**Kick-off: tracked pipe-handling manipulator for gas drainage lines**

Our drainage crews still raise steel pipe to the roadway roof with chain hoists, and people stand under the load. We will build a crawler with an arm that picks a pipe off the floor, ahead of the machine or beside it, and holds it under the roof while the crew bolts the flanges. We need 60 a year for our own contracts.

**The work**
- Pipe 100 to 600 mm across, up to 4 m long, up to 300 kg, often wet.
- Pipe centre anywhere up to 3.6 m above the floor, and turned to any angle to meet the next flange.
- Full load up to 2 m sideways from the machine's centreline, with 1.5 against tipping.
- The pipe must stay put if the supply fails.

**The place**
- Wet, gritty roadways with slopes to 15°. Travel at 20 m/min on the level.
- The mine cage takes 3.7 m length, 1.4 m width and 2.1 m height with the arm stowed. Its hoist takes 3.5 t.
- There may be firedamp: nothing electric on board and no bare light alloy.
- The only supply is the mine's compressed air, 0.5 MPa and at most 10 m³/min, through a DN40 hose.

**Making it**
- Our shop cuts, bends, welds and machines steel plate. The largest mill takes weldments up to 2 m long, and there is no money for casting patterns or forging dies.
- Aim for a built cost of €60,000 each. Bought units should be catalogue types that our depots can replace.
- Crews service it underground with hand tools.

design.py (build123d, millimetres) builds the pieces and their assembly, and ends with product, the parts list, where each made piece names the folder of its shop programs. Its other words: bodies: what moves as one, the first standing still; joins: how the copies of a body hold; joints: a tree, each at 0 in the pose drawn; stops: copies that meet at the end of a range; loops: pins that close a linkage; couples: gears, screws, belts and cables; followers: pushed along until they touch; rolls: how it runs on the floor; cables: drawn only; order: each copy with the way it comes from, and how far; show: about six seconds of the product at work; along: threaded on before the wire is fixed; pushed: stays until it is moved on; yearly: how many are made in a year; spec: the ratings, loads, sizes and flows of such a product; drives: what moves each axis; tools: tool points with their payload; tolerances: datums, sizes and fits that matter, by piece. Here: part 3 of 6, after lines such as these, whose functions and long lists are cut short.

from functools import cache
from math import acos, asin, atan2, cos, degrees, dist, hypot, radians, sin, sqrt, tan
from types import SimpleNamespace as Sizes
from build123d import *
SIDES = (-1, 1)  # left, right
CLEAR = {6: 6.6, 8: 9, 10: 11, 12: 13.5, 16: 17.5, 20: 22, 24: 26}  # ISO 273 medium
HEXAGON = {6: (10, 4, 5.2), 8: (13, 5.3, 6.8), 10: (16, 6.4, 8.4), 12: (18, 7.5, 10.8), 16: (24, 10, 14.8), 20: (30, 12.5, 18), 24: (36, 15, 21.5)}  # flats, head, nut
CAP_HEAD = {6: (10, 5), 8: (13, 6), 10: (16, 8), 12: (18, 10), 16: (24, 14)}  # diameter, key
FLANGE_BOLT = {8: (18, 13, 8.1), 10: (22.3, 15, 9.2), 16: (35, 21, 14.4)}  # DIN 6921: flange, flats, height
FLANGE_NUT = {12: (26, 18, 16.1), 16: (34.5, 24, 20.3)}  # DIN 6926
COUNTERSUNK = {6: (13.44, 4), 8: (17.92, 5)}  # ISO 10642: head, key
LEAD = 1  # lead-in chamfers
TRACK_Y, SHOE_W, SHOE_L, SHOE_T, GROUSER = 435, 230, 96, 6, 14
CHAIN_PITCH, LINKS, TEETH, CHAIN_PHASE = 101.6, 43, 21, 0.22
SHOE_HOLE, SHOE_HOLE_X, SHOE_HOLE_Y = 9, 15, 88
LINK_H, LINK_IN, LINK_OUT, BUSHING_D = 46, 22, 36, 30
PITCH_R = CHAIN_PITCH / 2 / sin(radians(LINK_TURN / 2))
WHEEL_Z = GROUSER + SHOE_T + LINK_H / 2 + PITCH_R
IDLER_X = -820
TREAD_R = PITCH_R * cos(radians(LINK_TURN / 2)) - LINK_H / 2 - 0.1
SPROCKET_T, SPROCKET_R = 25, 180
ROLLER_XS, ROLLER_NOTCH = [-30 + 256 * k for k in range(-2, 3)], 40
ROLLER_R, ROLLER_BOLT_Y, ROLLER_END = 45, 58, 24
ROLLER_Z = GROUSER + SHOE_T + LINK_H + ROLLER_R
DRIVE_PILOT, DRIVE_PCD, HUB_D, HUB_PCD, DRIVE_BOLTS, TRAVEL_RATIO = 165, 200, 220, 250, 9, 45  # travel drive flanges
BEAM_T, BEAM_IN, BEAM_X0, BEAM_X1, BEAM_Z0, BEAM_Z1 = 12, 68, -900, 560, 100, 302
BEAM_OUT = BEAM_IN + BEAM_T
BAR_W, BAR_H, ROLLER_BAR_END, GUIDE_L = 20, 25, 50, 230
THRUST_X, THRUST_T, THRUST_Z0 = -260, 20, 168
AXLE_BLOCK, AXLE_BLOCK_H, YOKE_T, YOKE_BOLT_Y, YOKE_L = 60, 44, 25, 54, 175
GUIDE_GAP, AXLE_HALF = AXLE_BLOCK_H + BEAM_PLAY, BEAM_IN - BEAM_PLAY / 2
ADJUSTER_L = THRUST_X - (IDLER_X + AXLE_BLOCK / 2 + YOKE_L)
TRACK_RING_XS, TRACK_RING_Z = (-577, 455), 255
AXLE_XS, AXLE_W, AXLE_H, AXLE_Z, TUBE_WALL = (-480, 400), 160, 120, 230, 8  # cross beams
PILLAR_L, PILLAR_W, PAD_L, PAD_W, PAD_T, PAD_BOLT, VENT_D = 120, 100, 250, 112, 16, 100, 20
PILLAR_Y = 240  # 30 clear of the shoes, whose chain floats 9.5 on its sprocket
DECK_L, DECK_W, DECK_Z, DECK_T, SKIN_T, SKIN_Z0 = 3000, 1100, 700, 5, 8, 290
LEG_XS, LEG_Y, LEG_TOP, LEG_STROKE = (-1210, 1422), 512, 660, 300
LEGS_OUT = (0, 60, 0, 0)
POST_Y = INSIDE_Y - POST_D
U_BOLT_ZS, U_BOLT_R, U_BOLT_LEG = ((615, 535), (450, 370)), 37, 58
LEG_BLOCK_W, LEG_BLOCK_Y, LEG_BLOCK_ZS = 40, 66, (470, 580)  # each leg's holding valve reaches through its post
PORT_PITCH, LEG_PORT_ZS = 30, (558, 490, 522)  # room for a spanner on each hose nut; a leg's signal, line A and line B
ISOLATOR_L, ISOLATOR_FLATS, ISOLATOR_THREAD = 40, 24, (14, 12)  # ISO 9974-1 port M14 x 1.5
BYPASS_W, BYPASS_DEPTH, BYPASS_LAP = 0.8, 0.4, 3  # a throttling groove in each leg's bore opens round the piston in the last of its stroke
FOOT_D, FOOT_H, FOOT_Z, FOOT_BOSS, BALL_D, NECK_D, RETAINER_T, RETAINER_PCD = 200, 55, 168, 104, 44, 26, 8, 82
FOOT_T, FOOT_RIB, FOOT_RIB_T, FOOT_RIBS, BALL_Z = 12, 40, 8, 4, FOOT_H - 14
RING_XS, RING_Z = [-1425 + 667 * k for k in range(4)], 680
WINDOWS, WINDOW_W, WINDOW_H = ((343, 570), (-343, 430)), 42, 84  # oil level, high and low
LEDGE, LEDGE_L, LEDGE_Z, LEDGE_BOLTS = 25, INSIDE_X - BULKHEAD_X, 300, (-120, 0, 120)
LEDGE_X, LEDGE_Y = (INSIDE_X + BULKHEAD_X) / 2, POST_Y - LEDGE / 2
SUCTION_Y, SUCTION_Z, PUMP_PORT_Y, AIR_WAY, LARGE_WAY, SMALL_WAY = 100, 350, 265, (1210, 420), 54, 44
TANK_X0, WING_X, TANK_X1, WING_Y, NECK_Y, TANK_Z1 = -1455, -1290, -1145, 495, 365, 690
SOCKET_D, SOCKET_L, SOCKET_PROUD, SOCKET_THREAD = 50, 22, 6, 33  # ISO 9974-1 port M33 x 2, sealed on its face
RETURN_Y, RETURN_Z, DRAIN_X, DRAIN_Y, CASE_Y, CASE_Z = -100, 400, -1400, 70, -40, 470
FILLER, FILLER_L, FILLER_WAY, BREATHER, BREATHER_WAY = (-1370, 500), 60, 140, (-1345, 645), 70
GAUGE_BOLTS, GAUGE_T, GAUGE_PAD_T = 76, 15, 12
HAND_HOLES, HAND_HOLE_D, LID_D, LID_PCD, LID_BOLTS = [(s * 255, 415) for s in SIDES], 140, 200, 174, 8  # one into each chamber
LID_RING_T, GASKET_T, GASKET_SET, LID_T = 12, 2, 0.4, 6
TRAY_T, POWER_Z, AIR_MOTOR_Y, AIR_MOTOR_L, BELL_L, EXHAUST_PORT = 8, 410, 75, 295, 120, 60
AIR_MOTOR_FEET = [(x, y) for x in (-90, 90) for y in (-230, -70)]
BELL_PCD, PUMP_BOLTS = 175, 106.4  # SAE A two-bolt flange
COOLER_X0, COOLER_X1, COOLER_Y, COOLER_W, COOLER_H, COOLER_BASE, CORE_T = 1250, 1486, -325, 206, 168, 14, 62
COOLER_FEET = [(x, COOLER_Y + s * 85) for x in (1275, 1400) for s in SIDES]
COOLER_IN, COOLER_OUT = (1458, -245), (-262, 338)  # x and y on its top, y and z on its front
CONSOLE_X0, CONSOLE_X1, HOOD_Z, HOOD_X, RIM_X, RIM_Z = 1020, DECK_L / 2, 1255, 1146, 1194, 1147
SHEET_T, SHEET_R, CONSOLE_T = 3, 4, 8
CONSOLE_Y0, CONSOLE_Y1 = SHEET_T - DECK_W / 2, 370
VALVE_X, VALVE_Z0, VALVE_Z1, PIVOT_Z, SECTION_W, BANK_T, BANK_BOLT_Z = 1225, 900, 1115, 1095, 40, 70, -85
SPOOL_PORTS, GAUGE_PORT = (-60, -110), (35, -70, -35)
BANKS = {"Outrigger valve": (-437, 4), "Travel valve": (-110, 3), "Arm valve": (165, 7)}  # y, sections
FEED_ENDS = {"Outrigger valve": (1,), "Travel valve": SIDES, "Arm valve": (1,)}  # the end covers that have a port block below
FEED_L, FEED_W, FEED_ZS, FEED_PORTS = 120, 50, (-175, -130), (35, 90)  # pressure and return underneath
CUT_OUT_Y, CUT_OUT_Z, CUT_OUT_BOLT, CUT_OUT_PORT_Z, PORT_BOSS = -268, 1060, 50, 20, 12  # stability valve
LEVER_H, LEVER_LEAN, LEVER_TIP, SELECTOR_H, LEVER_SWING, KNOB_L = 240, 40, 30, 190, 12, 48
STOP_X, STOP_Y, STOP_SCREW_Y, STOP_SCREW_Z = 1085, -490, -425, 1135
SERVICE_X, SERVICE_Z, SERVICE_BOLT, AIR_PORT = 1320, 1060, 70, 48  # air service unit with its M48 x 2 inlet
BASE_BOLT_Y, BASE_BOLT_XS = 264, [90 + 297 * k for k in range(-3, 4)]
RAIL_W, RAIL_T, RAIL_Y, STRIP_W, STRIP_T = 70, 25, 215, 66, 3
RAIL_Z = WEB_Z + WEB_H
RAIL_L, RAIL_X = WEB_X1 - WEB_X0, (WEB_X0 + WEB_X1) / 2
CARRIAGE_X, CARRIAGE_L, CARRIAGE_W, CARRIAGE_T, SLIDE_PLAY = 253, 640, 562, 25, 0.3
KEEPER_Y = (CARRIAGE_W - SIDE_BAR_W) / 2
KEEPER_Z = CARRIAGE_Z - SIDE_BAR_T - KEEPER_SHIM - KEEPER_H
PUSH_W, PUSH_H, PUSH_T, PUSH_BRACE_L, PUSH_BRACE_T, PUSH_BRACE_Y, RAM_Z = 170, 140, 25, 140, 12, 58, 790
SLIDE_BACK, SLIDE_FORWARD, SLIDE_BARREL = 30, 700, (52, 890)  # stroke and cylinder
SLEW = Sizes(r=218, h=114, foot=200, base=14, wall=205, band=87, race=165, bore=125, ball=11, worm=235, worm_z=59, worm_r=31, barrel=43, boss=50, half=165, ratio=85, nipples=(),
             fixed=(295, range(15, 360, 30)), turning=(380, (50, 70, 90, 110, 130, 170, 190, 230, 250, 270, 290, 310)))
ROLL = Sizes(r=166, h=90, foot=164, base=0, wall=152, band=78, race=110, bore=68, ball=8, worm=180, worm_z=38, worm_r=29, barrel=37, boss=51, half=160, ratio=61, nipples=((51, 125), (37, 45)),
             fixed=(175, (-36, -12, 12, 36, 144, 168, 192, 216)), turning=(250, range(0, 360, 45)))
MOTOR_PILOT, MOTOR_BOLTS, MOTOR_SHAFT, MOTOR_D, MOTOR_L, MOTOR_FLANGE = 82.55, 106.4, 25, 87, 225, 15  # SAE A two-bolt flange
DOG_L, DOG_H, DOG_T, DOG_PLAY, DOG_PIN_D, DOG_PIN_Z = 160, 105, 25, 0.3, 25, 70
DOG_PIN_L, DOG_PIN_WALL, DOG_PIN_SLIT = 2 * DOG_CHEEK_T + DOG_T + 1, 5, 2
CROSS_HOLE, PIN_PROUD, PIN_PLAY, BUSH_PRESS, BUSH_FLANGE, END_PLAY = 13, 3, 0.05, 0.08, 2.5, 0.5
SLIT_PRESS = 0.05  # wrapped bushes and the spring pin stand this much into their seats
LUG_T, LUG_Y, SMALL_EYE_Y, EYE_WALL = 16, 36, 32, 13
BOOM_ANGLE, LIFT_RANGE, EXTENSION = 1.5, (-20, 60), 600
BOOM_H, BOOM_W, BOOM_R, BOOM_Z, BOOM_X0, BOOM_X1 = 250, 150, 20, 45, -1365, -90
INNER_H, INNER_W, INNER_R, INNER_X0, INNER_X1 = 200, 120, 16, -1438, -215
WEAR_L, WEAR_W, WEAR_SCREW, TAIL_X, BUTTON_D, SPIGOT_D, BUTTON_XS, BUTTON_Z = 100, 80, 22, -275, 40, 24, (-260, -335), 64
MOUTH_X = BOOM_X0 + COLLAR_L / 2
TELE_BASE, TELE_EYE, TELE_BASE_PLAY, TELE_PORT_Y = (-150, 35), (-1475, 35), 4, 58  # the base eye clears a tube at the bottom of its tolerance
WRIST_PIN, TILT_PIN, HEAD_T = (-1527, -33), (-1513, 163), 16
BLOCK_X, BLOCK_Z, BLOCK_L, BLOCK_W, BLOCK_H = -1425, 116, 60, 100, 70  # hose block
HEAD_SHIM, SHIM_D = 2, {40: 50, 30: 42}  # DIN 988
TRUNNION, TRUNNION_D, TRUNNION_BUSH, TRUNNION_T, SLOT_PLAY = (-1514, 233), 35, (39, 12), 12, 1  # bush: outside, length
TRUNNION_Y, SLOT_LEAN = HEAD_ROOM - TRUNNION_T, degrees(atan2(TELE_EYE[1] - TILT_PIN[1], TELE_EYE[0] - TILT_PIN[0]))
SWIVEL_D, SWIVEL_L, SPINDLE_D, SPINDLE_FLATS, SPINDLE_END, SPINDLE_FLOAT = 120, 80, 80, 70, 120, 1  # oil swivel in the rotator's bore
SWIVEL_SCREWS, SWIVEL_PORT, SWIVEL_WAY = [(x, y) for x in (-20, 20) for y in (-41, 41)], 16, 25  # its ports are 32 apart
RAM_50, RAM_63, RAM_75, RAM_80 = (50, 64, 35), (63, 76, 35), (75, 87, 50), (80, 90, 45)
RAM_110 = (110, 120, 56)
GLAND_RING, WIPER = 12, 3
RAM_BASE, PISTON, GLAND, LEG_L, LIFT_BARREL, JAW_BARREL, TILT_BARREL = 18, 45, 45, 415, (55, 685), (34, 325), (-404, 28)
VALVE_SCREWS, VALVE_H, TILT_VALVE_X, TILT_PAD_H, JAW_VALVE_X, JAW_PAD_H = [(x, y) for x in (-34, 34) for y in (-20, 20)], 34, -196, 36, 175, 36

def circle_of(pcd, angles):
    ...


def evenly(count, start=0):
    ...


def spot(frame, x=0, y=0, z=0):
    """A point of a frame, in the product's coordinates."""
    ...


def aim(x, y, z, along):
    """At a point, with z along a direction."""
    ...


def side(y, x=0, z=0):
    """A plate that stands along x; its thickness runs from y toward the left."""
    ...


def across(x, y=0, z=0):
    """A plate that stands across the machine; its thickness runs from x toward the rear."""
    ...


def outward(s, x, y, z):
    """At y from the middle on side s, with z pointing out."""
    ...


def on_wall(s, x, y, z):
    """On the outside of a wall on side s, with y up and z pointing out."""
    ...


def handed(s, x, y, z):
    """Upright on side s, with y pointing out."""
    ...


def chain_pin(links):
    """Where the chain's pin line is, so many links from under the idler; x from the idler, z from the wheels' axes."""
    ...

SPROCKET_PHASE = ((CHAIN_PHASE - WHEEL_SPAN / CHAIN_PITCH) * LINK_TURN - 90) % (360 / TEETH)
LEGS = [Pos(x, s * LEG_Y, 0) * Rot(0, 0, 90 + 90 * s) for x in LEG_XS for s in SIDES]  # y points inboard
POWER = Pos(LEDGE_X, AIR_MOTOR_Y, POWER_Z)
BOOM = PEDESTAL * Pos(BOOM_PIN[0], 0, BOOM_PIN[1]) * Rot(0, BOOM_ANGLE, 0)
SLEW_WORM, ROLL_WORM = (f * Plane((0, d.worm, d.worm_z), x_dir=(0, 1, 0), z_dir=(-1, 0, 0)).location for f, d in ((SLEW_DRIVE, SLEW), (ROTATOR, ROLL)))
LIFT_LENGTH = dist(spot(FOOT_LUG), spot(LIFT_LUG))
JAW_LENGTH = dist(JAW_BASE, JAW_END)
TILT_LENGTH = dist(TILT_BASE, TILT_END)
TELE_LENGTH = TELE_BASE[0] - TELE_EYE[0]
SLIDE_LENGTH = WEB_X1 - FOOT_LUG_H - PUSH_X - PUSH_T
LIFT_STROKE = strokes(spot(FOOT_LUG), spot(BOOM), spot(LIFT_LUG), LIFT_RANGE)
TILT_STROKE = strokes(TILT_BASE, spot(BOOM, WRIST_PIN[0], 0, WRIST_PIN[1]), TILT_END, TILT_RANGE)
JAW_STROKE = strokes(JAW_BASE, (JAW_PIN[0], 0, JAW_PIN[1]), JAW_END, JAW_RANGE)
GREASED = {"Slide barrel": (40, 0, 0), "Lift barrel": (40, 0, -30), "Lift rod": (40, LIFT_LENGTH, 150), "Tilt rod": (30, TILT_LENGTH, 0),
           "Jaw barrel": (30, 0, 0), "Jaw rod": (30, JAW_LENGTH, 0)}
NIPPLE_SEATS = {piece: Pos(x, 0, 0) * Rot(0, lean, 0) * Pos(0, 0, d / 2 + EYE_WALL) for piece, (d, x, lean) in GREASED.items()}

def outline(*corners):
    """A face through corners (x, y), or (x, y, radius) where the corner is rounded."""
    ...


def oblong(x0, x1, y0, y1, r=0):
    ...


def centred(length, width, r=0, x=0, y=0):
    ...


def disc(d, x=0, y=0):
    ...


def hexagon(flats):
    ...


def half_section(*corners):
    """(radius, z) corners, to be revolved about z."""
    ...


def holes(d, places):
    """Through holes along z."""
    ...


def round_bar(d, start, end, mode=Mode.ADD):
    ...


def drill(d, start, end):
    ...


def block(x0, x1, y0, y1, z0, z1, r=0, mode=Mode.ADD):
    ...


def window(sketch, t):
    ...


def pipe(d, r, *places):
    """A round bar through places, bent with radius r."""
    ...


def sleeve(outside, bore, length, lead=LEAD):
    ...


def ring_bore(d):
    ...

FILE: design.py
# ---------------------------------------------------------------- bought: screws and nuts

@cache
def make_cap_screw(d, length):
    head, key = CAP_HEAD[d]
    with BuildPart() as screw:
        revolve(half_section((0, -length), (d / 2 - 0.6, -length), (d / 2, 0.6 - length), (d / 2, 0), (head / 2, 0), (head / 2, 0.9 * d), (head / 2 - 0.1 * d, d), (0, d)))
        extrude(Plane.XY.offset(0.45 * d) * hexagon(key), d, mode=Mode.SUBTRACT)
    return screw.part


@cache
def make_hex_bolt(d, length):
    with BuildPart() as bolt:
        extrude(hexagon(HEXAGON[d][0]), HEXAGON[d][1])
        revolve(half_section((0, -length), (d / 2 - 0.6, -length), (d / 2, 0.6 - length), (d / 2, 0), (0, 0)))
    return bolt.part


@cache
def make_button_screw(length):
    with BuildPart() as screw:  # M8
        revolve(half_section((0, -length), (3.4, -length), (4, 0.6 - length), (4, 0), (7, 0), (7, 0.7), (6.3, 1.8), (3, 4.4), (0, 4.4)))
        extrude(Plane.XY.offset(1.8) * hexagon(5), 3, mode=Mode.SUBTRACT)
    return screw.part


@cache
def make_countersunk_screw(d, length):
    head, key = COUNTERSUNK[d]
    with BuildPart() as screw:
        revolve(half_section((0, -length), (0.4 * d, -length), (d / 2, 0.1 * d - length), (d / 2, (d - head) / 2), (head / 2, 0), (0, 0)))
        extrude(hexagon(key), -0.4 * d, mode=Mode.SUBTRACT)
    return screw.part


@cache
def make_flange_bolt(d, length):
    flange, flats, height = FLANGE_BOLT[d]
    with BuildPart() as bolt:
        extrude(hexagon(flats), height)
        revolve(half_section((0, -length), (d / 2 - 0.6, -length), (d / 2, 0.6 - length), (d / 2, 0), (flange / 2, 0), (flange / 2, 0.2 * d), (0, 0.2 * d)))
    return bolt.part


@cache
def make_flange_nut(d):
    flange, flats, height = FLANGE_NUT[d]
    with BuildPart() as nut:
        extrude(disc(flange), 0.2 * d)
        extrude(hexagon(flats), d)
        extrude(disc(0.9 * flats), height)
        holes(d, [(0, 0)])
    return nut.part


def make_gauge_screw():
    with BuildPart() as bolt:  # hollow: the oil reaches the sight tube through it
        add(make_hex_bolt(10, 25))
        drill(4, (0, 0, -25), (0, 0, -4))
        drill(3, (-6, 0, -7), (6, 0, -7))
    return bolt.part


@cache
def make_nut(d, locking=False):
    flats, _, height = HEXAGON[d]
    with BuildPart() as nut:
        extrude(hexagon(flats), height)
        if locking:
            extrude(Plane.XY.offset(height) * disc(0.9 * flats), 0.3 * d)
        holes(d, [(0, 0)])
    return nut.part


def make_dog_pin():
    r, bore, end = (DOG_PIN_D + SLIT_PRESS) / 2, DOG_PIN_D / 2 - DOG_PIN_WALL, DOG_PIN_D / 10
    with BuildPart() as pin:  # ISO 8752 spring pin, 25.5 across when free; as driven into the cheeks, slit down
        revolve(half_section((bore, 0), (r - end, 0), (r, end), (r, DOG_PIN_L - end), (r - end, DOG_PIN_L), (bore, DOG_PIN_L)))
        window(oblong(-DOG_PIN_SLIT / 2, DOG_PIN_SLIT / 2, -DOG_PIN_D, 0), DOG_PIN_L)
    return pin.part


def make_trunnion_bush():
    with BuildPart() as bush:  # ISO 3547, its bore as pressed in
        revolve(sleeve(TRUNNION_BUSH[0] + SLIT_PRESS, TRUNNION_D, TRUNNION_BUSH[1], LEAD / 2))
    return bush.part


def make_shim_ring(d):
    with BuildPart() as ring:  # DIN 988
        extrude(disc(SHIM_D[d]), HEAD_SHIM)
        holes(d + 0.1, [(0, 0)])
    return ring.part


def make_grease_nipple():
    with BuildPart() as nipple:  # DIN 71412 A, M6
        extrude(hexagon(7), 3)
        revolve(half_section((0, -5), (3, -5), (3, 3), (2.2, 4), (2.2, 6), (3.2, 7.5), (3.2, 9), (2, 10.5), (0, 10.5)))
    return nipple.part


def make_u_bolt():
    with BuildPart() as bolt:  # DIN 3570, M10
        with BuildLine() as path:
            Line((-U_BOLT_R, U_BOLT_LEG), (-U_BOLT_R, 0))
            ThreePointArc((-U_BOLT_R, 0), (0, -U_BOLT_R), (U_BOLT_R, 0))
            Line((U_BOLT_R, 0), (U_BOLT_R, U_BOLT_LEG))
        sweep(Plane.XZ.offset(-U_BOLT_LEG) * disc(10, -U_BOLT_R), path.wire())
    return bolt.part


def make_grommet(d, length):
    with BuildPart() as grommet:
        revolve(half_section((d / 2 - 4, 3), (d / 2 - 4, -length), (d / 2 - 0.5, -length), (d / 2 + 0.1, 2 - length), (d / 2 + 0.1, 0), (d / 2 + 5, 0), (d / 2 + 4, 3)))
    return grommet.part


def make_ring_clip():
    with BuildPart() as clip:  # on the wall, with z out of it
        extrude(Plane.YZ * outline((-15, 0), (15, 0), (10, 19, 8), (-10, 19, 8)), 16, both=True)
        drill(10.6, (-16, 0, 7), (16, 0, 7))
    return clip.part


def make_lashing_ring():
    with BuildPart() as ring:
        path = outline((-38, 0, 12), (-23, -86, 26), (23, -86, 26), (38, 0, 12)).wire().moved(Pos(0, 0, 7))
        sweep(Plane(path @ 0, z_dir=path % 0) * disc(10), path)
    return ring.part


# ---------------------------------------------------------------- bought: track parts

def make_track_chain():
    pins = [chain_pin(k + CHAIN_PHASE) for k in range(LINKS)]
    links = [Pos((a[0] + b[0]) / 2, (a[1] + b[1]) / 2) * Rot(0, 0, degrees(atan2(b[1] - a[1], b[0] - a[0]))) for a, b in zip(pins, pins[1:] + pins[:1])]
    back, sole, half = -LINK_H / 2, -LINK_H / 2 - SHOE_T, SHOE_L / 2
    grousers = [(x + dx, sole - dz) for x in (-36, -2, 32) for dx, dz in ((-7, 0), (-3, GROUSER), (3, GROUSER), (7, 0))]
    with BuildPart() as shoe:
        extrude(outline((-half, back + 0.5), (-half, sole), *grousers, (half, sole), (half, back + 0.5)), SHOE_W / 2, both=True)
        for s in SIDES:
            drill(SHOE_HOLE, (SHOE_HOLE_X, 0, s * SHOE_HOLE_Y), (SHOE_HOLE_X, sole, s * SHOE_HOLE_Y))
    cheek = centred(0.88 * CHAIN_PITCH, 38, 17, CHAIN_PITCH / 4).face()
    with BuildSketch() as rail:
        with BuildLine() as line:
            Polyline(*pins, close=True)
        add(Face(line.wire().offset_2d(LINK_H / 2, Kind.INTERSECTION)))
        add(Face(line.wire().offset_2d(-LINK_H / 2, Kind.INTERSECTION)), mode=Mode.SUBTRACT)
    with BuildPart() as chain:
        extrude([Plane.XY.offset(z) * rail.face() for z in (-LINK_OUT, LINK_IN)], LINK_OUT - LINK_IN, dir=(0, 0, 1))
        extrude([Pos(0, 0, z) * link * cheek for link in links for z in (-LINK_OUT - 4, LINK_OUT)], 4)
        extrude([Pos(*p) * disc(BUSHING_D).face() for p in pins], LINK_IN, both=True)
        extrude([Pos(*p) * disc(16).face() for p in pins], LINK_OUT + 8, both=True)
        add([link * shoe.part for link in links])
    return chain.part


def make_sprocket():
    with BuildPart() as sprocket:
        with BuildSketch():
            Circle(SPROCKET_R)
            with PolarLocations(PITCH_R, TEETH, SPROCKET_PHASE):
                Circle(BUSHING_D / 2 + 0.02, mode=Mode.SUBTRACT)
                add(outline((-4, -14.8), (14, -21), (14, 21), (-4, 14.8)), mode=Mode.SUBTRACT)
        extrude(amount=SPROCKET_T / 2, both=True)
        holes(HUB_D + 0.1, [(0, 0)])
        holes(CLEAR[12], circle_of(HUB_PCD, evenly(DRIVE_BOLTS)))
    return sprocket.part


def make_travel_motor():
    """Piston motor case, mounting flange, spindle with two bearings, and the carrier with its planets; z points out from the chain's middle."""
    with BuildPart() as case:
        revolve(half_section((0, -190), (66, -190), (72, -184), (72, -110), (DRIVE_PILOT / 2, -100), (DRIVE_PILOT / 2, -BEAM_IN), (114, -BEAM_IN), (114, -46),
                             (70, -46), (70, -28), (90, -28), (90, -8), (70, -8), (70, 8), (90, 8), (90, 28), (70, 28), (70, 48), (15.1, 48), (15.1, -70),
                             (56, -70), (56, -90), (46, -90), (46, -165), (0, -165)))
        for x, y in circle_of(110, evenly(3)):
            round_bar(76, (x, y, 48), (x, y, 76))
        block(-45, 45, -40, 40, -225, -190, 8)  # brake valve
        for x, y in circle_of(DRIVE_PCD, evenly(DRIVE_BOLTS)):
            drill(12, (x, y, -BEAM_IN), (x, y, -46))
    return case.part

def make_travel_rotor():
    """Piston barrel, brake discs, shaft and sun."""
    with BuildPart() as rotor:
        revolve(half_section((0, -164.5), (45, -164.5), (45, -88), (55, -88), (55, -70.5), (15, -70.5), (15, 50), (16.5, 50), (16.5, 83), (0, 83)))
    return rotor.part


def make_travel_hub():
    """The turning hub with ring gear, sprocket flange and end cover."""
    r, face = HUB_D / 2, -SPROCKET_T / 2
    with BuildPart() as hub:
        revolve(half_section((70.5, -45), (r, -45), (r, -34), (138, -34), (138, face), (r, face), (r, 84), (r - 1, 85), (r, 86), (r, 97), (r - 3, 100), (0, 100), (0, 84),
                             (93.5, 84), (93.5, 28.1), (90.05, 28.1), (90.05, -28.1), (70.5, -28.1)))
        for x, y in circle_of(HUB_PCD, evenly(DRIVE_BOLTS)):
            drill(12, (x, y, face), (x, y, -34))
        for x, y in circle_of(190, evenly(8)):  # cover screws
            extrude(Pos(x, y, 100) * disc(13), 3)
        for y in (-60, 60):  # oil plugs
            extrude(Pos(0, y, 100) * hexagon(17), 4)
    return hub.part


def make_idler_wheel():
    half = [(20.05, 39), (42, 39), (46, 10), (TREAD_R - 22, 10), (TREAD_R - 14, LINK_OUT), (TREAD_R, LINK_OUT), (TREAD_R, LINK_IN - 1), (TREAD_R + 13, LINK_IN - 5)]
    with BuildPart() as wheel:
        revolve(half_section(*half, *[(r, -z) for r, z in half[::-1]]))
    return wheel.part


def make_idler_axle():
    with BuildPart() as axle:
        extrude(disc(40), 40, both=True)
        for s in SIDES:
            block(-AXLE_BLOCK / 2, AXLE_BLOCK / 2, -AXLE_BLOCK_H / 2, AXLE_BLOCK_H / 2, *sorted((s * 39.5, s * AXLE_HALF)))
            drill(CLEAR[10], (-AXLE_BLOCK, 0, s * YOKE_BOLT_Y), (AXLE_BLOCK, 0, s * YOKE_BOLT_Y))
    return axle.part


def make_track_adjuster():
    """Recoil spring, precompressed on its tie rod, in front of the grease cylinder."""
    coils = [(r, z + dz) for z in range(20, 180, 23) for r, dz in ((26, 0), (41, 2), (45, 9), (41, 16), (26, 18))]
    with BuildPart() as adjuster:
        revolve(half_section((0, -20), (6, -20), (6, 0), (45, 0), (45, 16), (26, 16), *coils, (26, 182), (45, 182), (45, 196), (32, 196), (32, ADJUSTER_L - 50),
                             (20, ADJUSTER_L - 50), (20, ADJUSTER_L), (10, ADJUSTER_L), (10, ADJUSTER_L + THRUST_T + 28), (0, ADJUSTER_L + THRUST_T + 28)))
        round_bar(14, (-42, 0, 220), (42, 0, 220))  # grease valve and bleed plug
    return adjuster.part


def make_roller_shell():
    half = [(15.05, 46), (52, 46), (53, 42), (ROLLER_R, 40.5), (ROLLER_R, LINK_IN - 2), (34, 12)]
    with BuildPart() as shell:
        revolve(half_section(*half, *[(r, -z) for r, z in half[::-1]]))
    return shell.part


def make_roller_axle():
    with BuildPart() as axle:
        extrude(disc(30), 47, both=True)
        for s in SIDES:
            block(-18, 18, -ROLLER_END / 2, ROLLER_END / 2, *sorted((s * 46.5, s * AXLE_HALF)))
            drill(CLEAR[10], (0, -20, s * ROLLER_BOLT_Y), (0, 20, s * ROLLER_BOLT_Y))
    return axle.part


# ---------------------------------------------------------------- bought: cylinders

def barrel_section(ram, x0, x1, stroke):
    """Base, honed tube, and gland with its ring and wiper, along x; the piston has just its stroke."""
    bore, outside, rod = (d / 2 for d in ram)
    gland, seam = x0 + RAM_BASE + PISTON + stroke, x1 - GLAND_RING
    return outline((x0, 0), (x0, outside, 12), (seam - 1.5, outside), (seam, outside - 1.5), (seam + 1.5, outside), (x1 - 3, outside), (x1, outside - 3),
                   (x1, rod + 5), (x1 + WIPER, rod + 2), (x1 + WIPER, rod + 0.05), (gland, rod + 0.05), (gland, bore), (x0 + RAM_BASE, bore), (x0 + RAM_BASE, 0))


def rod_section(ram, x0, out, end):
    """Piston and rod along x, in a barrel that begins at x0, pushed out so far."""
    piston, rod, x = ram[0] / 2 - 0.05, ram[2] / 2, x0 + RAM_BASE + out
    return outline((x, 0), (x, piston), (x + PISTON, piston), (x + PISTON, rod), (end, rod), (end, 0))


def eye(d, half, x=0):
    """A bushed cross tube for a pin."""
    round_bar(d + 2 * EYE_WALL, (x, -half, 0), (x, half, 0))
    drill(d, (x, -half, 0), (x, half, 0))


def greased_eye(piece, lug_y):
    d, x, _ = GREASED[piece]
    eye(d, lug_y - END_PLAY, x)
    drill(6, (x, 0, 0), spot(NIPPLE_SEATS[piece]))


def valve_pad(r, height, x, x0, x1):
    """The pad of a holding valve on top of a barrel, with a pipe to each end."""
    block(x - 45, x + 45, -30, 30, r - 4, r + height, 3)
    for dx, y in VALVE_SCREWS:
        drill(8, (x + dx, y, r + height), (x + dx, y, r + height - 14))
    for start, end in ((x - 44, x0), (x + 44, x1)):
        pipe(14, 18, (start, 0, r + 22), (end - (22 if end > x else -22), 0, r + 22), (end, 0, r))
        round_bar(22, (end, 0, r - 3), (end, 0, r + 7))


def make_holding_valve():
    with BuildPart() as valve:
        block(-45, 45, -30, 30, 0, VALVE_H, 3)
        holes(CLEAR[8], VALVE_SCREWS)
        for x in (-PORT_PITCH / 2, PORT_PITCH / 2):  # hose ports
            round_bar(20, (x, -30, VALVE_H / 2), (x, -42, VALVE_H / 2))
    return valve.part


ISOLATOR_SEAT = outward(1, LEG_TOP - LEG_PORT_ZS[0], LEG_BLOCK_Y, 0)


def make_outrigger_barrel():
    bore, gland = RAM_50[0] / 2, RAM_BASE + PISTON + LEG_STROKE
    with BuildPart() as barrel:  # x points down from its base
        revolve(barrel_section(RAM_50, 0, LEG_L, LEG_STROKE), Axis.X)
        block(gland - PISTON - BYPASS_LAP, gland, bore - 1, bore + BYPASS_DEPTH, -BYPASS_W / 2, BYPASS_W / 2, mode=Mode.SUBTRACT)
        block(LEG_TOP - LEG_BLOCK_ZS[1], LEG_TOP - LEG_BLOCK_ZS[0], bore + 2, LEG_BLOCK_Y, -LEG_BLOCK_W / 2, LEG_BLOCK_W / 2)  # counterbalance valve
        drill(ISOLATOR_THREAD[0], spot(ISOLATOR_SEAT), spot(ISOLATOR_SEAT, z=-ISOLATOR_THREAD[1] - 3))
    return barrel.part


def make_signal_isolator():
    d, length = ISOLATOR_THREAD
    with BuildPart() as isolator:  # a sealed piston of 14 with 26 of stroke passes the leg's pressure on, but none of its oil
        extrude(hexagon(ISOLATOR_FLATS), ISOLATOR_L - 8)
        round_bar(16, (0, 0, 0), (0, 0, ISOLATOR_L))
        round_bar(d, (0, 0, 0), (0, 0, -length))
    return isolator.part


def make_outrigger_rod():
    ball = LEG_TOP - FOOT_Z - BALL_Z
    with BuildPart() as rod:
        revolve(rod_section(RAM_50, 0, 0, ball - 28), Axis.X)
        round_bar(NECK_D, (ball - 28, 0, 0), (ball, 0, 0))
        with Locations((ball, 0, 0)):
            Sphere(BALL_D / 2, rotation=(0, 90, 0))
    return rod.part


def make_slide_barrel():
    with BuildPart() as barrel:
        revolve(barrel_section(RAM_63, *SLIDE_BARREL, SLIDE_BACK + SLIDE_FORWARD), Axis.X)
        round_bar(50, (21, 0, 0), (SLIDE_BARREL[0] + 2, 0, 0))
        greased_eye("Slide barrel", LUG_Y)
        block(90, 160, -20, 20, 33, 56, 3)  # pilot check valve
    return barrel.part


def make_slide_rod():
    with BuildPart() as rod:
        revolve(rod_section(RAM_63, SLIDE_BARREL[0], SLIDE_BACK, SLIDE_LENGTH), Axis.X)
        round_bar(24, (SLIDE_LENGTH, 0, 0), (SLIDE_LENGTH + PUSH_T + 33, 0, 0))
    return rod.part


LIFT_VALVE = Pos(275, 0, 0) * Rot(90, 0, 0) * Pos(0, 0, RAM_110[1] / 2 + 14)


def make_lift_barrel():
    r, x = RAM_110[1] / 2, LIFT_VALVE.position.X
    with BuildPart() as barrel:
        revolve(barrel_section(RAM_110, *LIFT_BARREL, LIFT_STROKE[1] - LIFT_STROKE[0]), Axis.X)
        round_bar(60, (21, 0, 0), (LIFT_BARREL[0] + 2, 0, 0))
        greased_eye("Lift barrel", LUG_Y)
        block(x - 45, x + 45, -r - 14, 4 - r, -30, 30)  # valve pad
        for dx, z in VALVE_SCREWS:
            drill(8, (x + dx, -r - 14, z), (x + dx, -r, z))
    return barrel.part


def make_lift_valve():
    with BuildPart() as valve:
        block(-45, 45, -30, 30, 0, VALVE_H, 3)
        holes(CLEAR[8], VALVE_SCREWS)
        for x in (-20, 20):  # swan-neck hose tails
            pipe(15, 19, (x, 29, 22), (x, 92, 22), (x, 92, 62), (x, 60, 62))
    return valve.part


def make_lift_rod():
    with BuildPart() as rod:
        revolve(rod_section(RAM_110, LIFT_BARREL[0], -LIFT_STROKE[0], LIFT_LENGTH - 12), Axis.X)
        greased_eye("Lift rod", LUG_Y)
    return rod.part


def make_extension_barrel():
    x0 = 36
    with BuildPart() as barrel:
        revolve(barrel_section(RAM_75, x0, x0 + RAM_BASE + PISTON + EXTENSION + 2 * GLAND, EXTENSION), Axis.X)
        round_bar(50, (21, 0, 0), (x0 + 2, 0, 0))
        eye(40, BOOM_W / 2 - TUBE_WALL - TELE_BASE_PLAY)
        block(-45, 45, -TELE_PORT_Y, 25, 22, 92, 3)  # holding valve, with its ports behind the boom's grommets
    return barrel.part


def make_extension_rod():
    with BuildPart() as rod:
        revolve(rod_section(RAM_75, 36, 0, TELE_LENGTH - 21), Axis.X)
        eye(40, TRUNNION_Y - END_PLAY, TELE_LENGTH)
    return rod.part


def make_tilt_barrel():
    r = RAM_80[1] / 2
    with BuildPart() as barrel:
        revolve(barrel_section(RAM_80, *TILT_BARREL, TILT_STROKE[1] - TILT_STROKE[0]), Axis.X)
        for s in SIDES:  # trunnions on the gland
            round_bar(TRUNNION_D + 5, (0, s * (r - 10), 0), (0, s * (TRUNNION_Y - 0.3), 0))
            round_bar(TRUNNION_D - PIN_PLAY, (0, s * (r - 10), 0), (0, s * (TRUNNION_Y + TRUNNION_T - 0.5), 0))
        valve_pad(r, TILT_PAD_H, TILT_VALVE_X, TILT_BARREL[0] + 50, TILT_BARREL[1] - 59)
    return barrel.part


def make_tilt_rod():
    with BuildPart() as rod:
        revolve(rod_section(RAM_80, TILT_BARREL[0], -TILT_STROKE[0], TILT_LENGTH - 16), Axis.X)
        greased_eye("Tilt rod", SMALL_EYE_Y)
    return rod.part


def make_jaw_barrel():
    with BuildPart() as barrel:
        revolve(barrel_section(RAM_63, *JAW_BARREL, JAW_STROKE[1] - JAW_STROKE[0]), Axis.X)
        round_bar(46, (16, 0, 0), (JAW_BARREL[0] + 2, 0, 0))
        greased_eye("Jaw barrel", SMALL_EYE_Y)
        valve_pad(RAM_63[1] / 2, JAW_PAD_H, JAW_VALVE_X, JAW_BARREL[0] + 35, JAW_BARREL[1] - 45)
    return barrel.part


def make_jaw_rod():
    with BuildPart() as rod:
        revolve(rod_section(RAM_63, JAW_BARREL[0], -JAW_STROKE[0], JAW_LENGTH - 16), Axis.X)
        greased_eye("Jaw rod", SMALL_EYE_Y)
    return rod.part


# ---------------------------------------------------------------- bought: worm drives and their motors

def motor_flange(r):
    """SAE A two-bolt flange, with its ears along x."""
    with BuildSketch() as sketch:
        Circle(r)
        SlotCenterToCenter(MOTOR_BOLTS, 28)
    return sketch.sketch


def cap_screws(d):
    return circle_of(2 * d.boss - 20, evenly(4))


def cap_holes(d):
    return [[(x, d.worm + y, d.worm_z + z) for x in (d.half, d.half - 16)] for y, z in cap_screws(d)]


def make_worm_housing(d):
    """Housing with the slewing ring's inner race and its row of balls."""
    worm = Plane((0, d.worm, d.worm_z), x_dir=(0, 1, 0), z_dir=(-1, 0, 0))
    with BuildPart() as housing:
        extrude(disc(2 * d.foot), d.band - 1)
        extrude(Plane.XY.offset(d.base) * disc(2 * d.r - 4), d.band - 1 - d.base)
        revolve(worm.location * half_section((0, -d.half), (d.boss, -d.half, 3), (d.boss, 55 - d.half), (d.barrel, 70 - d.half), (d.barrel, d.half - 70),
                                             (d.boss, d.half - 55), (d.boss, d.half), (0, d.half)), Axis(worm.origin, worm.z_dir))
        extrude(Plane.XY.offset(d.worm_z - 25) * outline((-d.half + 20, d.worm), (-0.8 * d.r, 0.55 * d.r), (0.8 * d.r, 0.55 * d.r), (d.half - 20, d.worm)), 50)
        extrude(worm.offset(d.half - 22) * motor_flange(d.boss - 1), 22)
        revolve(half_section((0, d.base + 12), (d.wall, d.base + 12), (d.wall, d.band - 1), (d.r + 1, d.band - 1), (d.r + 1, d.h + 1), (0, d.h + 1)), mode=Mode.SUBTRACT)
        extrude(disc(2 * d.race - 1), d.h - 8)
        with Locations((0, 0, d.h * 0.42)):
            Torus(d.race, d.ball)
        holes(2 * d.bore, [(0, 0)])
        extrude(worm * disc(2 * d.worm_r + 1), d.half, both=True, mode=Mode.SUBTRACT)
        extrude(worm.offset(d.half - 7) * disc(MOTOR_PILOT + 0.1), 7, mode=Mode.SUBTRACT)
        for s in SIDES:
            extrude(worm.offset(d.half - 22) * disc(12, s * MOTOR_BOLTS / 2), 22, mode=Mode.SUBTRACT)
        for x, y in circle_of(*d.fixed):
            drill(16, (x, y, 0), (x, y, 32))
        for start, end in cap_holes(d):
            drill(8, start, end)
        for r, x in d.nipples:
            drill(6, (x, d.worm + r + 1, d.worm_z), (x, d.worm + r - 6, d.worm_z))
    return housing.part


def make_worm_ring(d):
    """The slewing ring's outer race, which is the worm wheel."""
    bore, teeth, low = ring_bore(d) / 2, d.worm - d.worm_r - 0.5, d.base + 13
    with BuildPart() as ring:
        revolve(half_section((bore, low), (teeth, low), (teeth, d.band), (d.r, d.band), (d.r, d.h - 3), (d.r - 3, d.h), (bore, d.h)))
        with Locations((0, 0, d.h * 0.42)):
            Torus(d.race, d.ball + 0.05, mode=Mode.SUBTRACT)
        for x, y in circle_of(*d.turning):
            drill(16, (x, y, d.h), (x, y, d.h - 32))
    return ring.part


def make_worm(d):
    """The worm between its two taper roller bearings, bored and keywayed for the motor."""
    r, end = d.worm_r, d.half - 8
    with BuildPart() as worm:
        revolve(half_section((0, -end), (r + 0.45, -end), (r + 0.45, 30 - end), (r - 9, 30 - end), (r - 9, -45), (r, -40), (r, 40), (r - 9, 45), (r - 9, end - 30),
                             (r + 0.45, end - 30), (r + 0.45, end), (0, end)))
        extrude(Plane.XY.offset(end - 46) * disc(MOTOR_SHAFT), 46, mode=Mode.SUBTRACT)
        block(0, MOTOR_SHAFT / 2 + 3.3, -4, 4, end - 46, end, mode=Mode.SUBTRACT)
    return worm.part


def make_worm_cap(d):
    with BuildPart() as cap:
        revolve(half_section((0, -7.7), (d.worm_r + 0.5, -7.7), (d.worm_r + 0.5, 0), (d.boss - 3, 0), (d.boss - 3, 8), (32, 8), (30, 4), (22, 4), (20, 16, 4), (0, 16)))
        holes(CLEAR[8], cap_screws(d))
    return cap.part


def make_nipple_cap():
    with BuildPart() as cap:
        revolve(half_section((0, -5), (3, -5), (3, 0), (4, 0), (4, 6), (5.5, 7), (5.5, 16, 3), (0, 16)))
    return cap.part


def make_orbital_motor():
    with BuildPart() as motor:  # z points away from the worm
        revolve(half_section((0, -6), (MOTOR_PILOT / 2, -6), (MOTOR_PILOT / 2, 0), (MOTOR_D / 2, 0), (MOTOR_D / 2, 130), (MOTOR_D / 2 - 1.5, 131.5), (MOTOR_D / 2, 133),
                             (MOTOR_D / 2, MOTOR_L - 3), (MOTOR_D / 2 - 3, MOTOR_L), (34, MOTOR_L), (33, MOTOR_L - 2), (0, MOTOR_L - 2)))
        extrude(motor_flange(MOTOR_D / 2), MOTOR_FLANGE)
        block(20, 44, -30, 30, 55, 120)  # port face
        revolve(half_section((0, -6), (16.05, -6), (16.05, 140), (31, 140), (31, 180), (0, 180)), mode=Mode.SUBTRACT)
        for s in SIDES:
            extrude(disc(CLEAR[12], s * MOTOR_BOLTS / 2), MOTOR_FLANGE, mode=Mode.SUBTRACT)
    return motor.part


def make_orbital_shaft():
    with BuildPart() as shaft:  # with its key and the gerotor's star
        revolve(half_section((0, -52), (MOTOR_SHAFT / 2 - 0.01, -52), (MOTOR_SHAFT / 2 - 0.01, -8), (16, -8), (16, 140.2), (30, 140.2), (30, 179.8), (0, 179.8)))
        block(0, MOTOR_SHAFT / 2 + 3, -3.99, 3.99, -48, -16)
    return shaft.part


def make_swivel_body():
    r, bore = SWIVEL_D / 2, SPINDLE_D / 2 + 0.05
    with BuildPart() as body:  # two oil ways; z runs from the wrist flange
        revolve(half_section((0, 0), (r, 0), (r, SWIVEL_L - 2), (r - 2, SWIVEL_L), (bore, SWIVEL_L), (bore, 68), (bore + 5, 68), (bore + 5, 60), (bore, 60), (bore, 26), (0, 26)))
        for x, y in SWIVEL_SCREWS:
            drill(10, (x, y, 0), (x, y, 22))
    return body.part


def make_swivel_spindle():
    r = SPINDLE_D / 2
    with BuildPart() as spindle:  # holds the jaws' flow divider; four ports in its end
        revolve(half_section((0, 26.1), (r, 26.1), (r, 60.1), (r + 4.5, 60.1), (r + 4.5, 67.9), (r, 67.9), (r, SPINDLE_END - 2), (r - 2, SPINDLE_END), (0, SPINDLE_END)))
        for s in SIDES:
            block(*sorted((s * SPINDLE_FLATS / 2, s * SPINDLE_D)), -r, r, SWIVEL_L + 2, SPINDLE_END, mode=Mode.SUBTRACT)
    return spindle.part


def make_hose_block():
    with BuildPart() as manifold:
        block(-BLOCK_L / 2, BLOCK_L / 2, -BLOCK_W / 2, BLOCK_W / 2, 0, BLOCK_H, 3)
    return manifold.part


# ---------------------------------------------------------------- bought: power unit, tank fittings and valves

def make_air_motor():
    """Vane motor on feet; y runs along its shaft, from its flange."""
    foot = LEDGE_Z - POWER_Z
    with BuildPart() as motor:
        revolve(outline((0, -AIR_MOTOR_L), (70, -AIR_MOTOR_L), (90, 20 - AIR_MOTOR_L), (90, -18), (100, -18), (100, 0), (65, 0), (65, 4), (0, 4)), Axis.Y)
        for y in {y for _, y in AIR_MOTOR_FEET}:
            extrude(Plane.XZ.offset(-y) * outline((-110, foot), (110, foot), (110, foot + 22), (70, foot + 22), (55, -60), (-55, -60), (-70, foot + 22), (-110, foot + 22)), 20, both=True)
        pipe(50, 30, (-60, -150, 36), (-107, -150, 65), (-107, -100, 65))  # inlet
        revolve(outline((0, -235), (66, -235), (66, -50), (17.55, -50), (17.55, 4), (0, 4)), Axis.Y, mode=Mode.SUBTRACT)
        drill(EXHAUST_PORT, (0, -AIR_MOTOR_L, 0), (0, 24 - AIR_MOTOR_L, 0))
        for x, y in AIR_MOTOR_FEET:
            drill(12, (x, y, foot), (x, y, foot + 22))
        for x, z in circle_of(BELL_PCD, evenly(4, 45)):
            drill(10, (x, 0, z), (x, -18, z))
    return motor.part


def make_air_rotor():
    with BuildPart() as rotor:
        revolve(outline((0, -234.8), (56, -234.8), (56, -50.2), (17.5, -50.2), (17.5, 6), (14, 6), (14, 48), (0, 48)), Axis.Y)
        for z in (0, 90):  # vanes
            add(Rot(0, z, 0) * Pos(0, -142.5, 0) * Solid.make_box(130, 180, 6, Plane((-65, -90, -3))))
        block(-3.99, 3.99, 12, 46, 0, 17)
    return rotor.part


def make_silencer():
    with BuildPart() as silencer:
        revolve(half_section((0, -20), (EXHAUST_PORT / 2, -20), (EXHAUST_PORT / 2, 0), (38, 0), (38, 16), (55, 22), (55, 195, 8), (0, 195)))
    return silencer.part


def make_oil_cooler():
    """A finned core behind a plenum that takes in the silencer, so that all the motor's cold exhaust goes through it."""
    y0, y1, core, top = COOLER_Y - COOLER_W / 2, COOLER_Y + COOLER_W / 2, COOLER_X1 - CORE_T, LEDGE_Z + COOLER_H
    with BuildPart() as cooler:
        block(COOLER_X0, COOLER_X1, y0, y1, LEDGE_Z, top, 4)
        block(COOLER_X0 + 2, core, y0 + 2, y1 - 2, LEDGE_Z + COOLER_BASE, top - 2, mode=Mode.SUBTRACT)
        for k in range(9):  # air ways
            window(Plane.YZ.offset(core) * centred(COOLER_W - 70, 10, 0, COOLER_Y - 10, LEDGE_Z + 26 + 16 * k), CORE_T)
        drill(111, (LEDGE_X, y1, POWER_Z), (LEDGE_X, y1 - 2, POWER_Z))
        round_bar(36, (*COOLER_IN, top), (*COOLER_IN, top + PORT_BOSS))
        round_bar(26, (core, *COOLER_OUT), (COOLER_X0 - PORT_BOSS, *COOLER_OUT))
        for x, y in COOLER_FEET:
            drill(8, (x, y, LEDGE_Z), (x, y, LEDGE_Z + COOLER_BASE))
    return cooler.part


def make_bell_housing():
    with BuildPart() as bell:
        revolve(outline((65.05, 0), (100, 0), (100, 14), (74, 14), (70, BELL_L), (MOTOR_PILOT / 2 + 0.05, BELL_L), (MOTOR_PILOT / 2 + 0.05, BELL_L - 22), (62, BELL_L - 22),
                        (65.05, 14)), Axis.Y)
        for x, z in circle_of(BELL_PCD, evenly(4, 45)):
            drill(CLEAR[10], (x, 0, z), (x, 14, z))
        for s in SIDES:
            drill(10, (0, BELL_L, s * PUMP_BOLTS / 2), (0, BELL_L - 22, s * PUMP_BOLTS / 2))
    return bell.part


def make_coupling():
    with BuildPart() as coupling:  # two keyed hubs and their spider
        revolve(outline((14.01, 6), (32, 6), (32, 46), (30, 47), (30, 61), (32, 62), (32, 96), (8.01, 96), (8.01, 60), (14.01, 60)), Axis.Y)
        block(-4, 4, 6, 60, 0, 17.3, mode=Mode.SUBTRACT)
        block(-2.5, 2.5, 60, 96, 0, 10.3, mode=Mode.SUBTRACT)
    return coupling.part


def make_gear_pump():
    with BuildPart() as pump:  # y runs from its flange
        extrude(Plane.XZ * Rot(0, 0, 90) * motor_flange(48), -14)
        round_bar(MOTOR_PILOT, (0, -6, 0), (0, 0, 0))
        extrude(Plane.XZ.offset(-14) * oblong(-44, 76, -42, 42, 24), -110)
        revolve(outline((0, -6), (9.05, -6), (9.05, 40), (20.5, 40), (20.5, 80), (0, 80)), Axis.Y, mode=Mode.SUBTRACT)
        for s in SIDES:
            drill(CLEAR[10], (0, 0, s * PUMP_BOLTS / 2), (0, 14, s * PUMP_BOLTS / 2))
    return pump.part


def make_pump_gear():
    with BuildPart() as gear:
        revolve(outline((0, -56), (8, -56), (8, -24), (9, -24), (9, 40.2), (20, 40.2), (20, 79.8), (0, 79.8)), Axis.Y)
        block(-2.49, 2.49, -54, -28, 0, 10)
    return gear.part


def port_fitting(*corners):
    """A fitting for a tank socket: its thread points to -z."""
    return half_section((0, -18), (SOCKET_THREAD / 2, -18), (SOCKET_THREAD / 2, 0), *corners)


def make_suction_strainer():
    with BuildPart() as strainer:
        revolve(port_fitting((16, 14), (24, 18), (24, 62), (16, 66), (16, 100), (0, 100)))
        extrude(hexagon(46), 14)
        block(-8, 8, 20, 36, 32, 48)  # the shut-off's stem and handle
        block(-8, 8, 36, 40, 30, 110)
        round_bar(30, (0, 0, -18), (0, 0, -200))
    return strainer.part


def make_return_filter():
    with BuildPart() as oil_filter:
        revolve(port_fitting((24, 0), (24, 16), (46, 20), (46, 60), (43, 61), (43, 165, 12), (13, 165), (13, 190), (0, 190)))
    return oil_filter.part


def make_fill_coupling():
    with BuildPart() as filler:  # self-sealing; the tank is filled by a hand pump, through the opening in the skirt
        revolve(port_fitting((24, 0), (24, 12), (17, 14), (17, 26), (22, 28), (22, FILLER_L, 6), (0, FILLER_L)))
    return filler.part


def make_tank_breather():
    with BuildPart() as breather:
        revolve(port_fitting((22, 0), (22, 10), (24, 12), (24, 40, 6), (0, 40)))
    return breather.part


def make_drain_adapter():
    with BuildPart() as adapter:
        revolve(port_fitting((20, 0), (20, 34), (0, 34)))
        extrude(hexagon(46), 14)
    return adapter.part


def make_drain_valve():
    with BuildPart() as valve:
        revolve(port_fitting((20, 0), (20, 14), (24, 16), (24, 50), (0, 50)))
        extrude(Plane.XY.offset(50) * hexagon(41), 15)
    return valve.part


def make_level_gauge():
    with BuildPart() as gauge:
        extrude(centred(34, GAUGE_BOLTS + 34, 17), GAUGE_T)
        extrude(Plane.XY.offset(GAUGE_T) * centred(18, GAUGE_BOLTS - 26, 9), 3)
        holes(CLEAR[10], [(0, s * GAUGE_BOLTS / 2) for s in SIDES])
    return gauge.part


def make_oil_gauge():
    with BuildPart() as gauge:  # its dial faces the operator
        round_bar(10, (0, 0, -10), (0, 0, 0))
        extrude(hexagon(14), 58)
        round_bar(42, (-12, 0, 75), (12, 0, 75))
    return gauge.part


def make_valve_bank(name):
    """Spool sections between two covers; x runs from the mounting face, and the levers' pins are at z = 0."""
    count = BANKS[name][1]
    half, x = count * SECTION_W / 2, BANK_T / 2
    with BuildPart() as bank:
        block(0, BANK_T, -half - 20, half + 20, -135, -35)
        for s in FEED_ENDS[name]:
            block(0, FEED_L, *sorted((s * half, s * (half + FEED_W))), *FEED_ZS)
        for y in [SECTION_W * (k + 0.5) - half for k in range(count)]:
            round_bar(32, (x, y, -135), (x, y, -175))  # centring spring's cap
            block(x - 15, x + 15, y - 14, y + 14, -35, 12)
            block(x - 15, x + 15, y - 7, y + 7, -20, 12, mode=Mode.SUBTRACT)
            round_bar(8, (x, y - 7, 0), (x, y + 7, 0))
            for z in SPOOL_PORTS:
                round_bar(22, (BANK_T, y, z), (BANK_T + PORT_BOSS, y, z))
        for s in SIDES:
            drill(CLEAR[8], (0, s * (half + 10), BANK_BOLT_Z), (BANK_T, s * (half + 10), BANK_BOLT_Z))
    return bank.part


def make_travel_valve():
    with BuildPart() as bank:
        add(make_valve_bank("Travel valve"))
        drill(10, GAUGE_PORT, (*GAUGE_PORT[:2], GAUGE_PORT[2] - 14))
    return bank.part


def make_stability_valve():
    """x runs from the mounting face; the upper ports take the rear legs and the load signal, the lower the front legs and the drain."""
    with BuildPart() as valve:
        block(0, BANK_T, -CUT_OUT_BOLT - 12, CUT_OUT_BOLT + 12, -42, 42, 3)
        round_bar(24, (BANK_T / 2, 0, 42), (BANK_T / 2, 0, 60))  # sprung creep button
        for y, z in [(k * PORT_PITCH, s * CUT_OUT_PORT_Z) for k in (-1, 0, 1) for s in SIDES]:
            round_bar(20, (BANK_T, y, z), (BANK_T + PORT_BOSS, y, z))
        for s in SIDES:
            drill(CLEAR[8], (0, s * CUT_OUT_BOLT, 0), (BANK_T, s * CUT_OUT_BOLT, 0))
    return valve.part


LEVER_END = Pos(0, 0, LEVER_H) * Rot(0, LEVER_LEAN, 0) * Pos(0, 0, LEVER_TIP)


def make_lever():
    with BuildPart() as lever:
        round_bar(24, (0, -6.8, 0), (0, 6.8, 0))
        pipe(10, 20, (0, 0, 8), (0, 0, LEVER_H), spot(LEVER_END))
        drill(8.1, (0, -7, 0), (0, 7, 0))
    return lever.part


def make_selector_lever():
    with BuildPart() as lever:
        round_bar(24, (0, -6.8, 0), (0, 6.8, 0))
        round_bar(10, (0, 0, 8), (0, 0, SELECTOR_H))
        drill(8.1, (0, -7, 0), (0, 7, 0))
    return lever.part


def make_knob():
    with BuildPart() as knob:
        revolve(half_section((5, -15), (9, -15), (14, KNOB_L - 15, 7), (0, KNOB_L - 15), (0, 0), (5, 0)))
    return knob.part


def make_stop_valve():
    """From the middle of its hole in the hood's top."""
    x, y, z = CONSOLE_X0 + SHEET_T - STOP_X, STOP_SCREW_Y - STOP_Y, STOP_SCREW_Z - HOOD_Z
    with BuildPart() as valve:
        block(-24, 24, -24, 24, -80, -SHEET_T, 4)
        block(x, 0, -24, y + 16, z - 16, -70)
        round_bar(22, (0, 0, -SHEET_T), (0, 0, 10))
        drill(8, (x, y, z), (x + 16, y, z))
    return valve.part


def make_stop_button():
    with BuildPart() as button:
        revolve(half_section((11, 0), (15, 0), (15, 14), (21, 14), (21, 22), (13, 32, 10), (0, 32), (0, 10), (11, 10)))
    return button.part


def make_air_service_unit():
    """Dump valve, water separator, regulator and lubricator on one bracket; x runs from the mounting face."""
    with BuildPart() as unit:
        block(0, 6, -SERVICE_BOLT - 14, SERVICE_BOLT + 14, -100, 14)
        block(6, 88, -88, 88, -100, -25, 6)
        pipe(50, 26, (50, 80, -62), (50, SERVICE_X - AIR_WAY[0], -62), (50, SERVICE_X - AIR_WAY[0], -130))  # outlet
        drill(AIR_PORT, (50, -88, -62), (50, -66, -62))
        for y in (-48, 48):
            revolve(Pos(46, y, 0) * half_section((0, -100), (35, -100), (35, -230, 25), (0, -230)), Axis((46, y, 0), (0, 0, 1)))
        round_bar(44, (46, 0, -25), (46, 0, 25))
        round_bar(50, (88, 0, -62), (108, 0, -62))  # air gauge
        for s in SIDES:
            drill(CLEAR[8], (0, s * SERVICE_BOLT, 0), (6, s * SERVICE_BOLT, 0))
    return unit.part


def make_air_inlet_valve():
    with BuildPart() as valve:  # ball valve with a claw coupling
        revolve(half_section((18, -18), (AIR_PORT / 2, -18), (AIR_PORT / 2, 0), (32, 0), (32, 55), (24, 60), (24, 78), (30, 78), (30, 88), (18, 88)))
        block(-8, 8, 28, 42, 22, 38)
        block(-8, 8, 42, 47, 20, 88)
    return valve.part


# ---------------------------------------------------------------- assembly

UP, DOWN, AHEAD, ASTERN, LEFT, RIGHT = [0, 0, 1], [0, 0, -1], [-1, 0, 0], [1, 0, 0], [0, -1, 0], [0, 1, 0]
BAR_YS = [s * (TRACK_Y + k * (BEAM_IN - BAR_W / 2)) for s in SIDES for k in (1, -1)]  # outer and inner, left then right
ROLLERS = [side(s * TRACK_Y, x, ROLLER_Z) for s in SIDES for x in ROLLER_XS]
IDLERS = [side(s * TRACK_Y, IDLER_X, WHEEL_Z) for s in SIDES]
PILLARS = [handed(s, x, PILLAR_Y, 0) for s in SIDES for x in AXLE_XS]
PAD_BOLTS = [Pos(x + k * PAD_BOLT, s * BASE_BOLT_Y, 0) for s in SIDES for x in AXLE_XS for k in SIDES]
POSTS = [leg * Pos(0, LEG_Y - POST_Y, 0) * Rot(0, 0, 180) for leg in LEGS]
U_BOLTS = [leg * Pos(0, 0, z) for k, leg in enumerate(LEGS) for z in U_BOLT_ZS[k // 2]]
JACKS = [leg * Pos(0, 0, LEG_TOP) * Rot(0, 90, 0) for leg in LEGS]
FEET = [leg * Pos(0, 0, FOOT_Z - out) for leg, out in zip(LEGS, LEGS_OUT)]

RINGS = [on_wall(s, x, DECK_W / 2, RING_Z) for s in SIDES for x in RING_XS]
TRACK_RINGS = [on_wall(s, x, TRACK_Y + BEAM_OUT, TRACK_RING_Z) for s in SIDES for x in TRACK_RING_XS]
SOCKETS = [aim(TANK_X1 + SOCKET_PROUD, SUCTION_Y, SUCTION_Z, ASTERN), aim(TANK_X1 + SOCKET_PROUD, RETURN_Y, RETURN_Z, ASTERN),
           aim(FILLER[0], WING_Y + SOCKET_PROUD, FILLER[1], RIGHT), aim(DRAIN_X, DRAIN_Y, LEDGE_Z - SOCKET_L + 2, DOWN),
           aim(BREATHER[0], WING_Y + SOCKET_PROUD, BREATHER[1], RIGHT), aim(TANK_X1 + SOCKET_PROUD, CASE_Y, CASE_Z, ASTERN)]
GAUGES = [Pos(TANK_X0, y, z) * Rot(0, 0, 180) * across(0) for y, z in WINDOWS]
TANK_LIDS = [across(TANK_X1, y, z) for y, z in HAND_HOLES]
LID_SEAT = LID_RING_T + GASKET_T - GASKET_SET
PUMP = POWER * Pos(0, BELL_L, 0)
STOP = Pos(STOP_X, STOP_Y, HOOD_Z)
SERVICE = Pos(SERVICE_X, CONSOLE_Y1, SERVICE_Z) * Rot(0, 0, 90)
INLET = SERVICE * outward(-1, 50, 88, -62)
MOUTH = BOOM * Pos(MOUTH_X, 0, BOOM_Z)
TAIL = BOOM * Pos(TAIL_X, 0, BOOM_Z)
PAD_SEATS = [*[MOUTH * Rot(turn, 0, 0) * Pos(0, 0, BOOM_H / 2 - TUBE_WALL) * Rot(180, 0, 0) for turn in (0, 180)],
             *[TAIL * Rot(turn, 0, 0) * Pos(0, 0, INNER_H / 2) for turn in (0, 180)]]  # z points off the wall
BUTTON_SEATS = [*[MOUTH * outward(s, 0, TUBE_WALL - BOOM_W / 2, k * BUTTON_Z) for s in SIDES for k in SIDES],
                *[BOOM * outward(s, x, INNER_W / 2, BOOM_Z) for s in SIDES for x in BUTTON_XS]]
KEEPERS = [handed(s, CARRIAGE_X, KEEPER_Y, KEEPER_Z) for s in SIDES]
RAILS = [handed(s, RAIL_X, RAIL_Y, RAIL_Z) for s in SIDES]
TRAVEL_BANK = Pos(VALVE_X, BANKS["Travel valve"][0], PIVOT_Z)
HOSE_BLOCK = BOOM * outward(1, BLOCK_X, INNER_W / 2 + HEAD_T, BLOCK_Z)
WRIST = BOOM * Pos(WRIST_PIN[0], 0, WRIST_PIN[1])
MOTOR_SHAFTS = [SLEW_WORM * Pos(0, 0, SLEW.half), ROLL_WORM * Pos(0, 0, ROLL.half)]
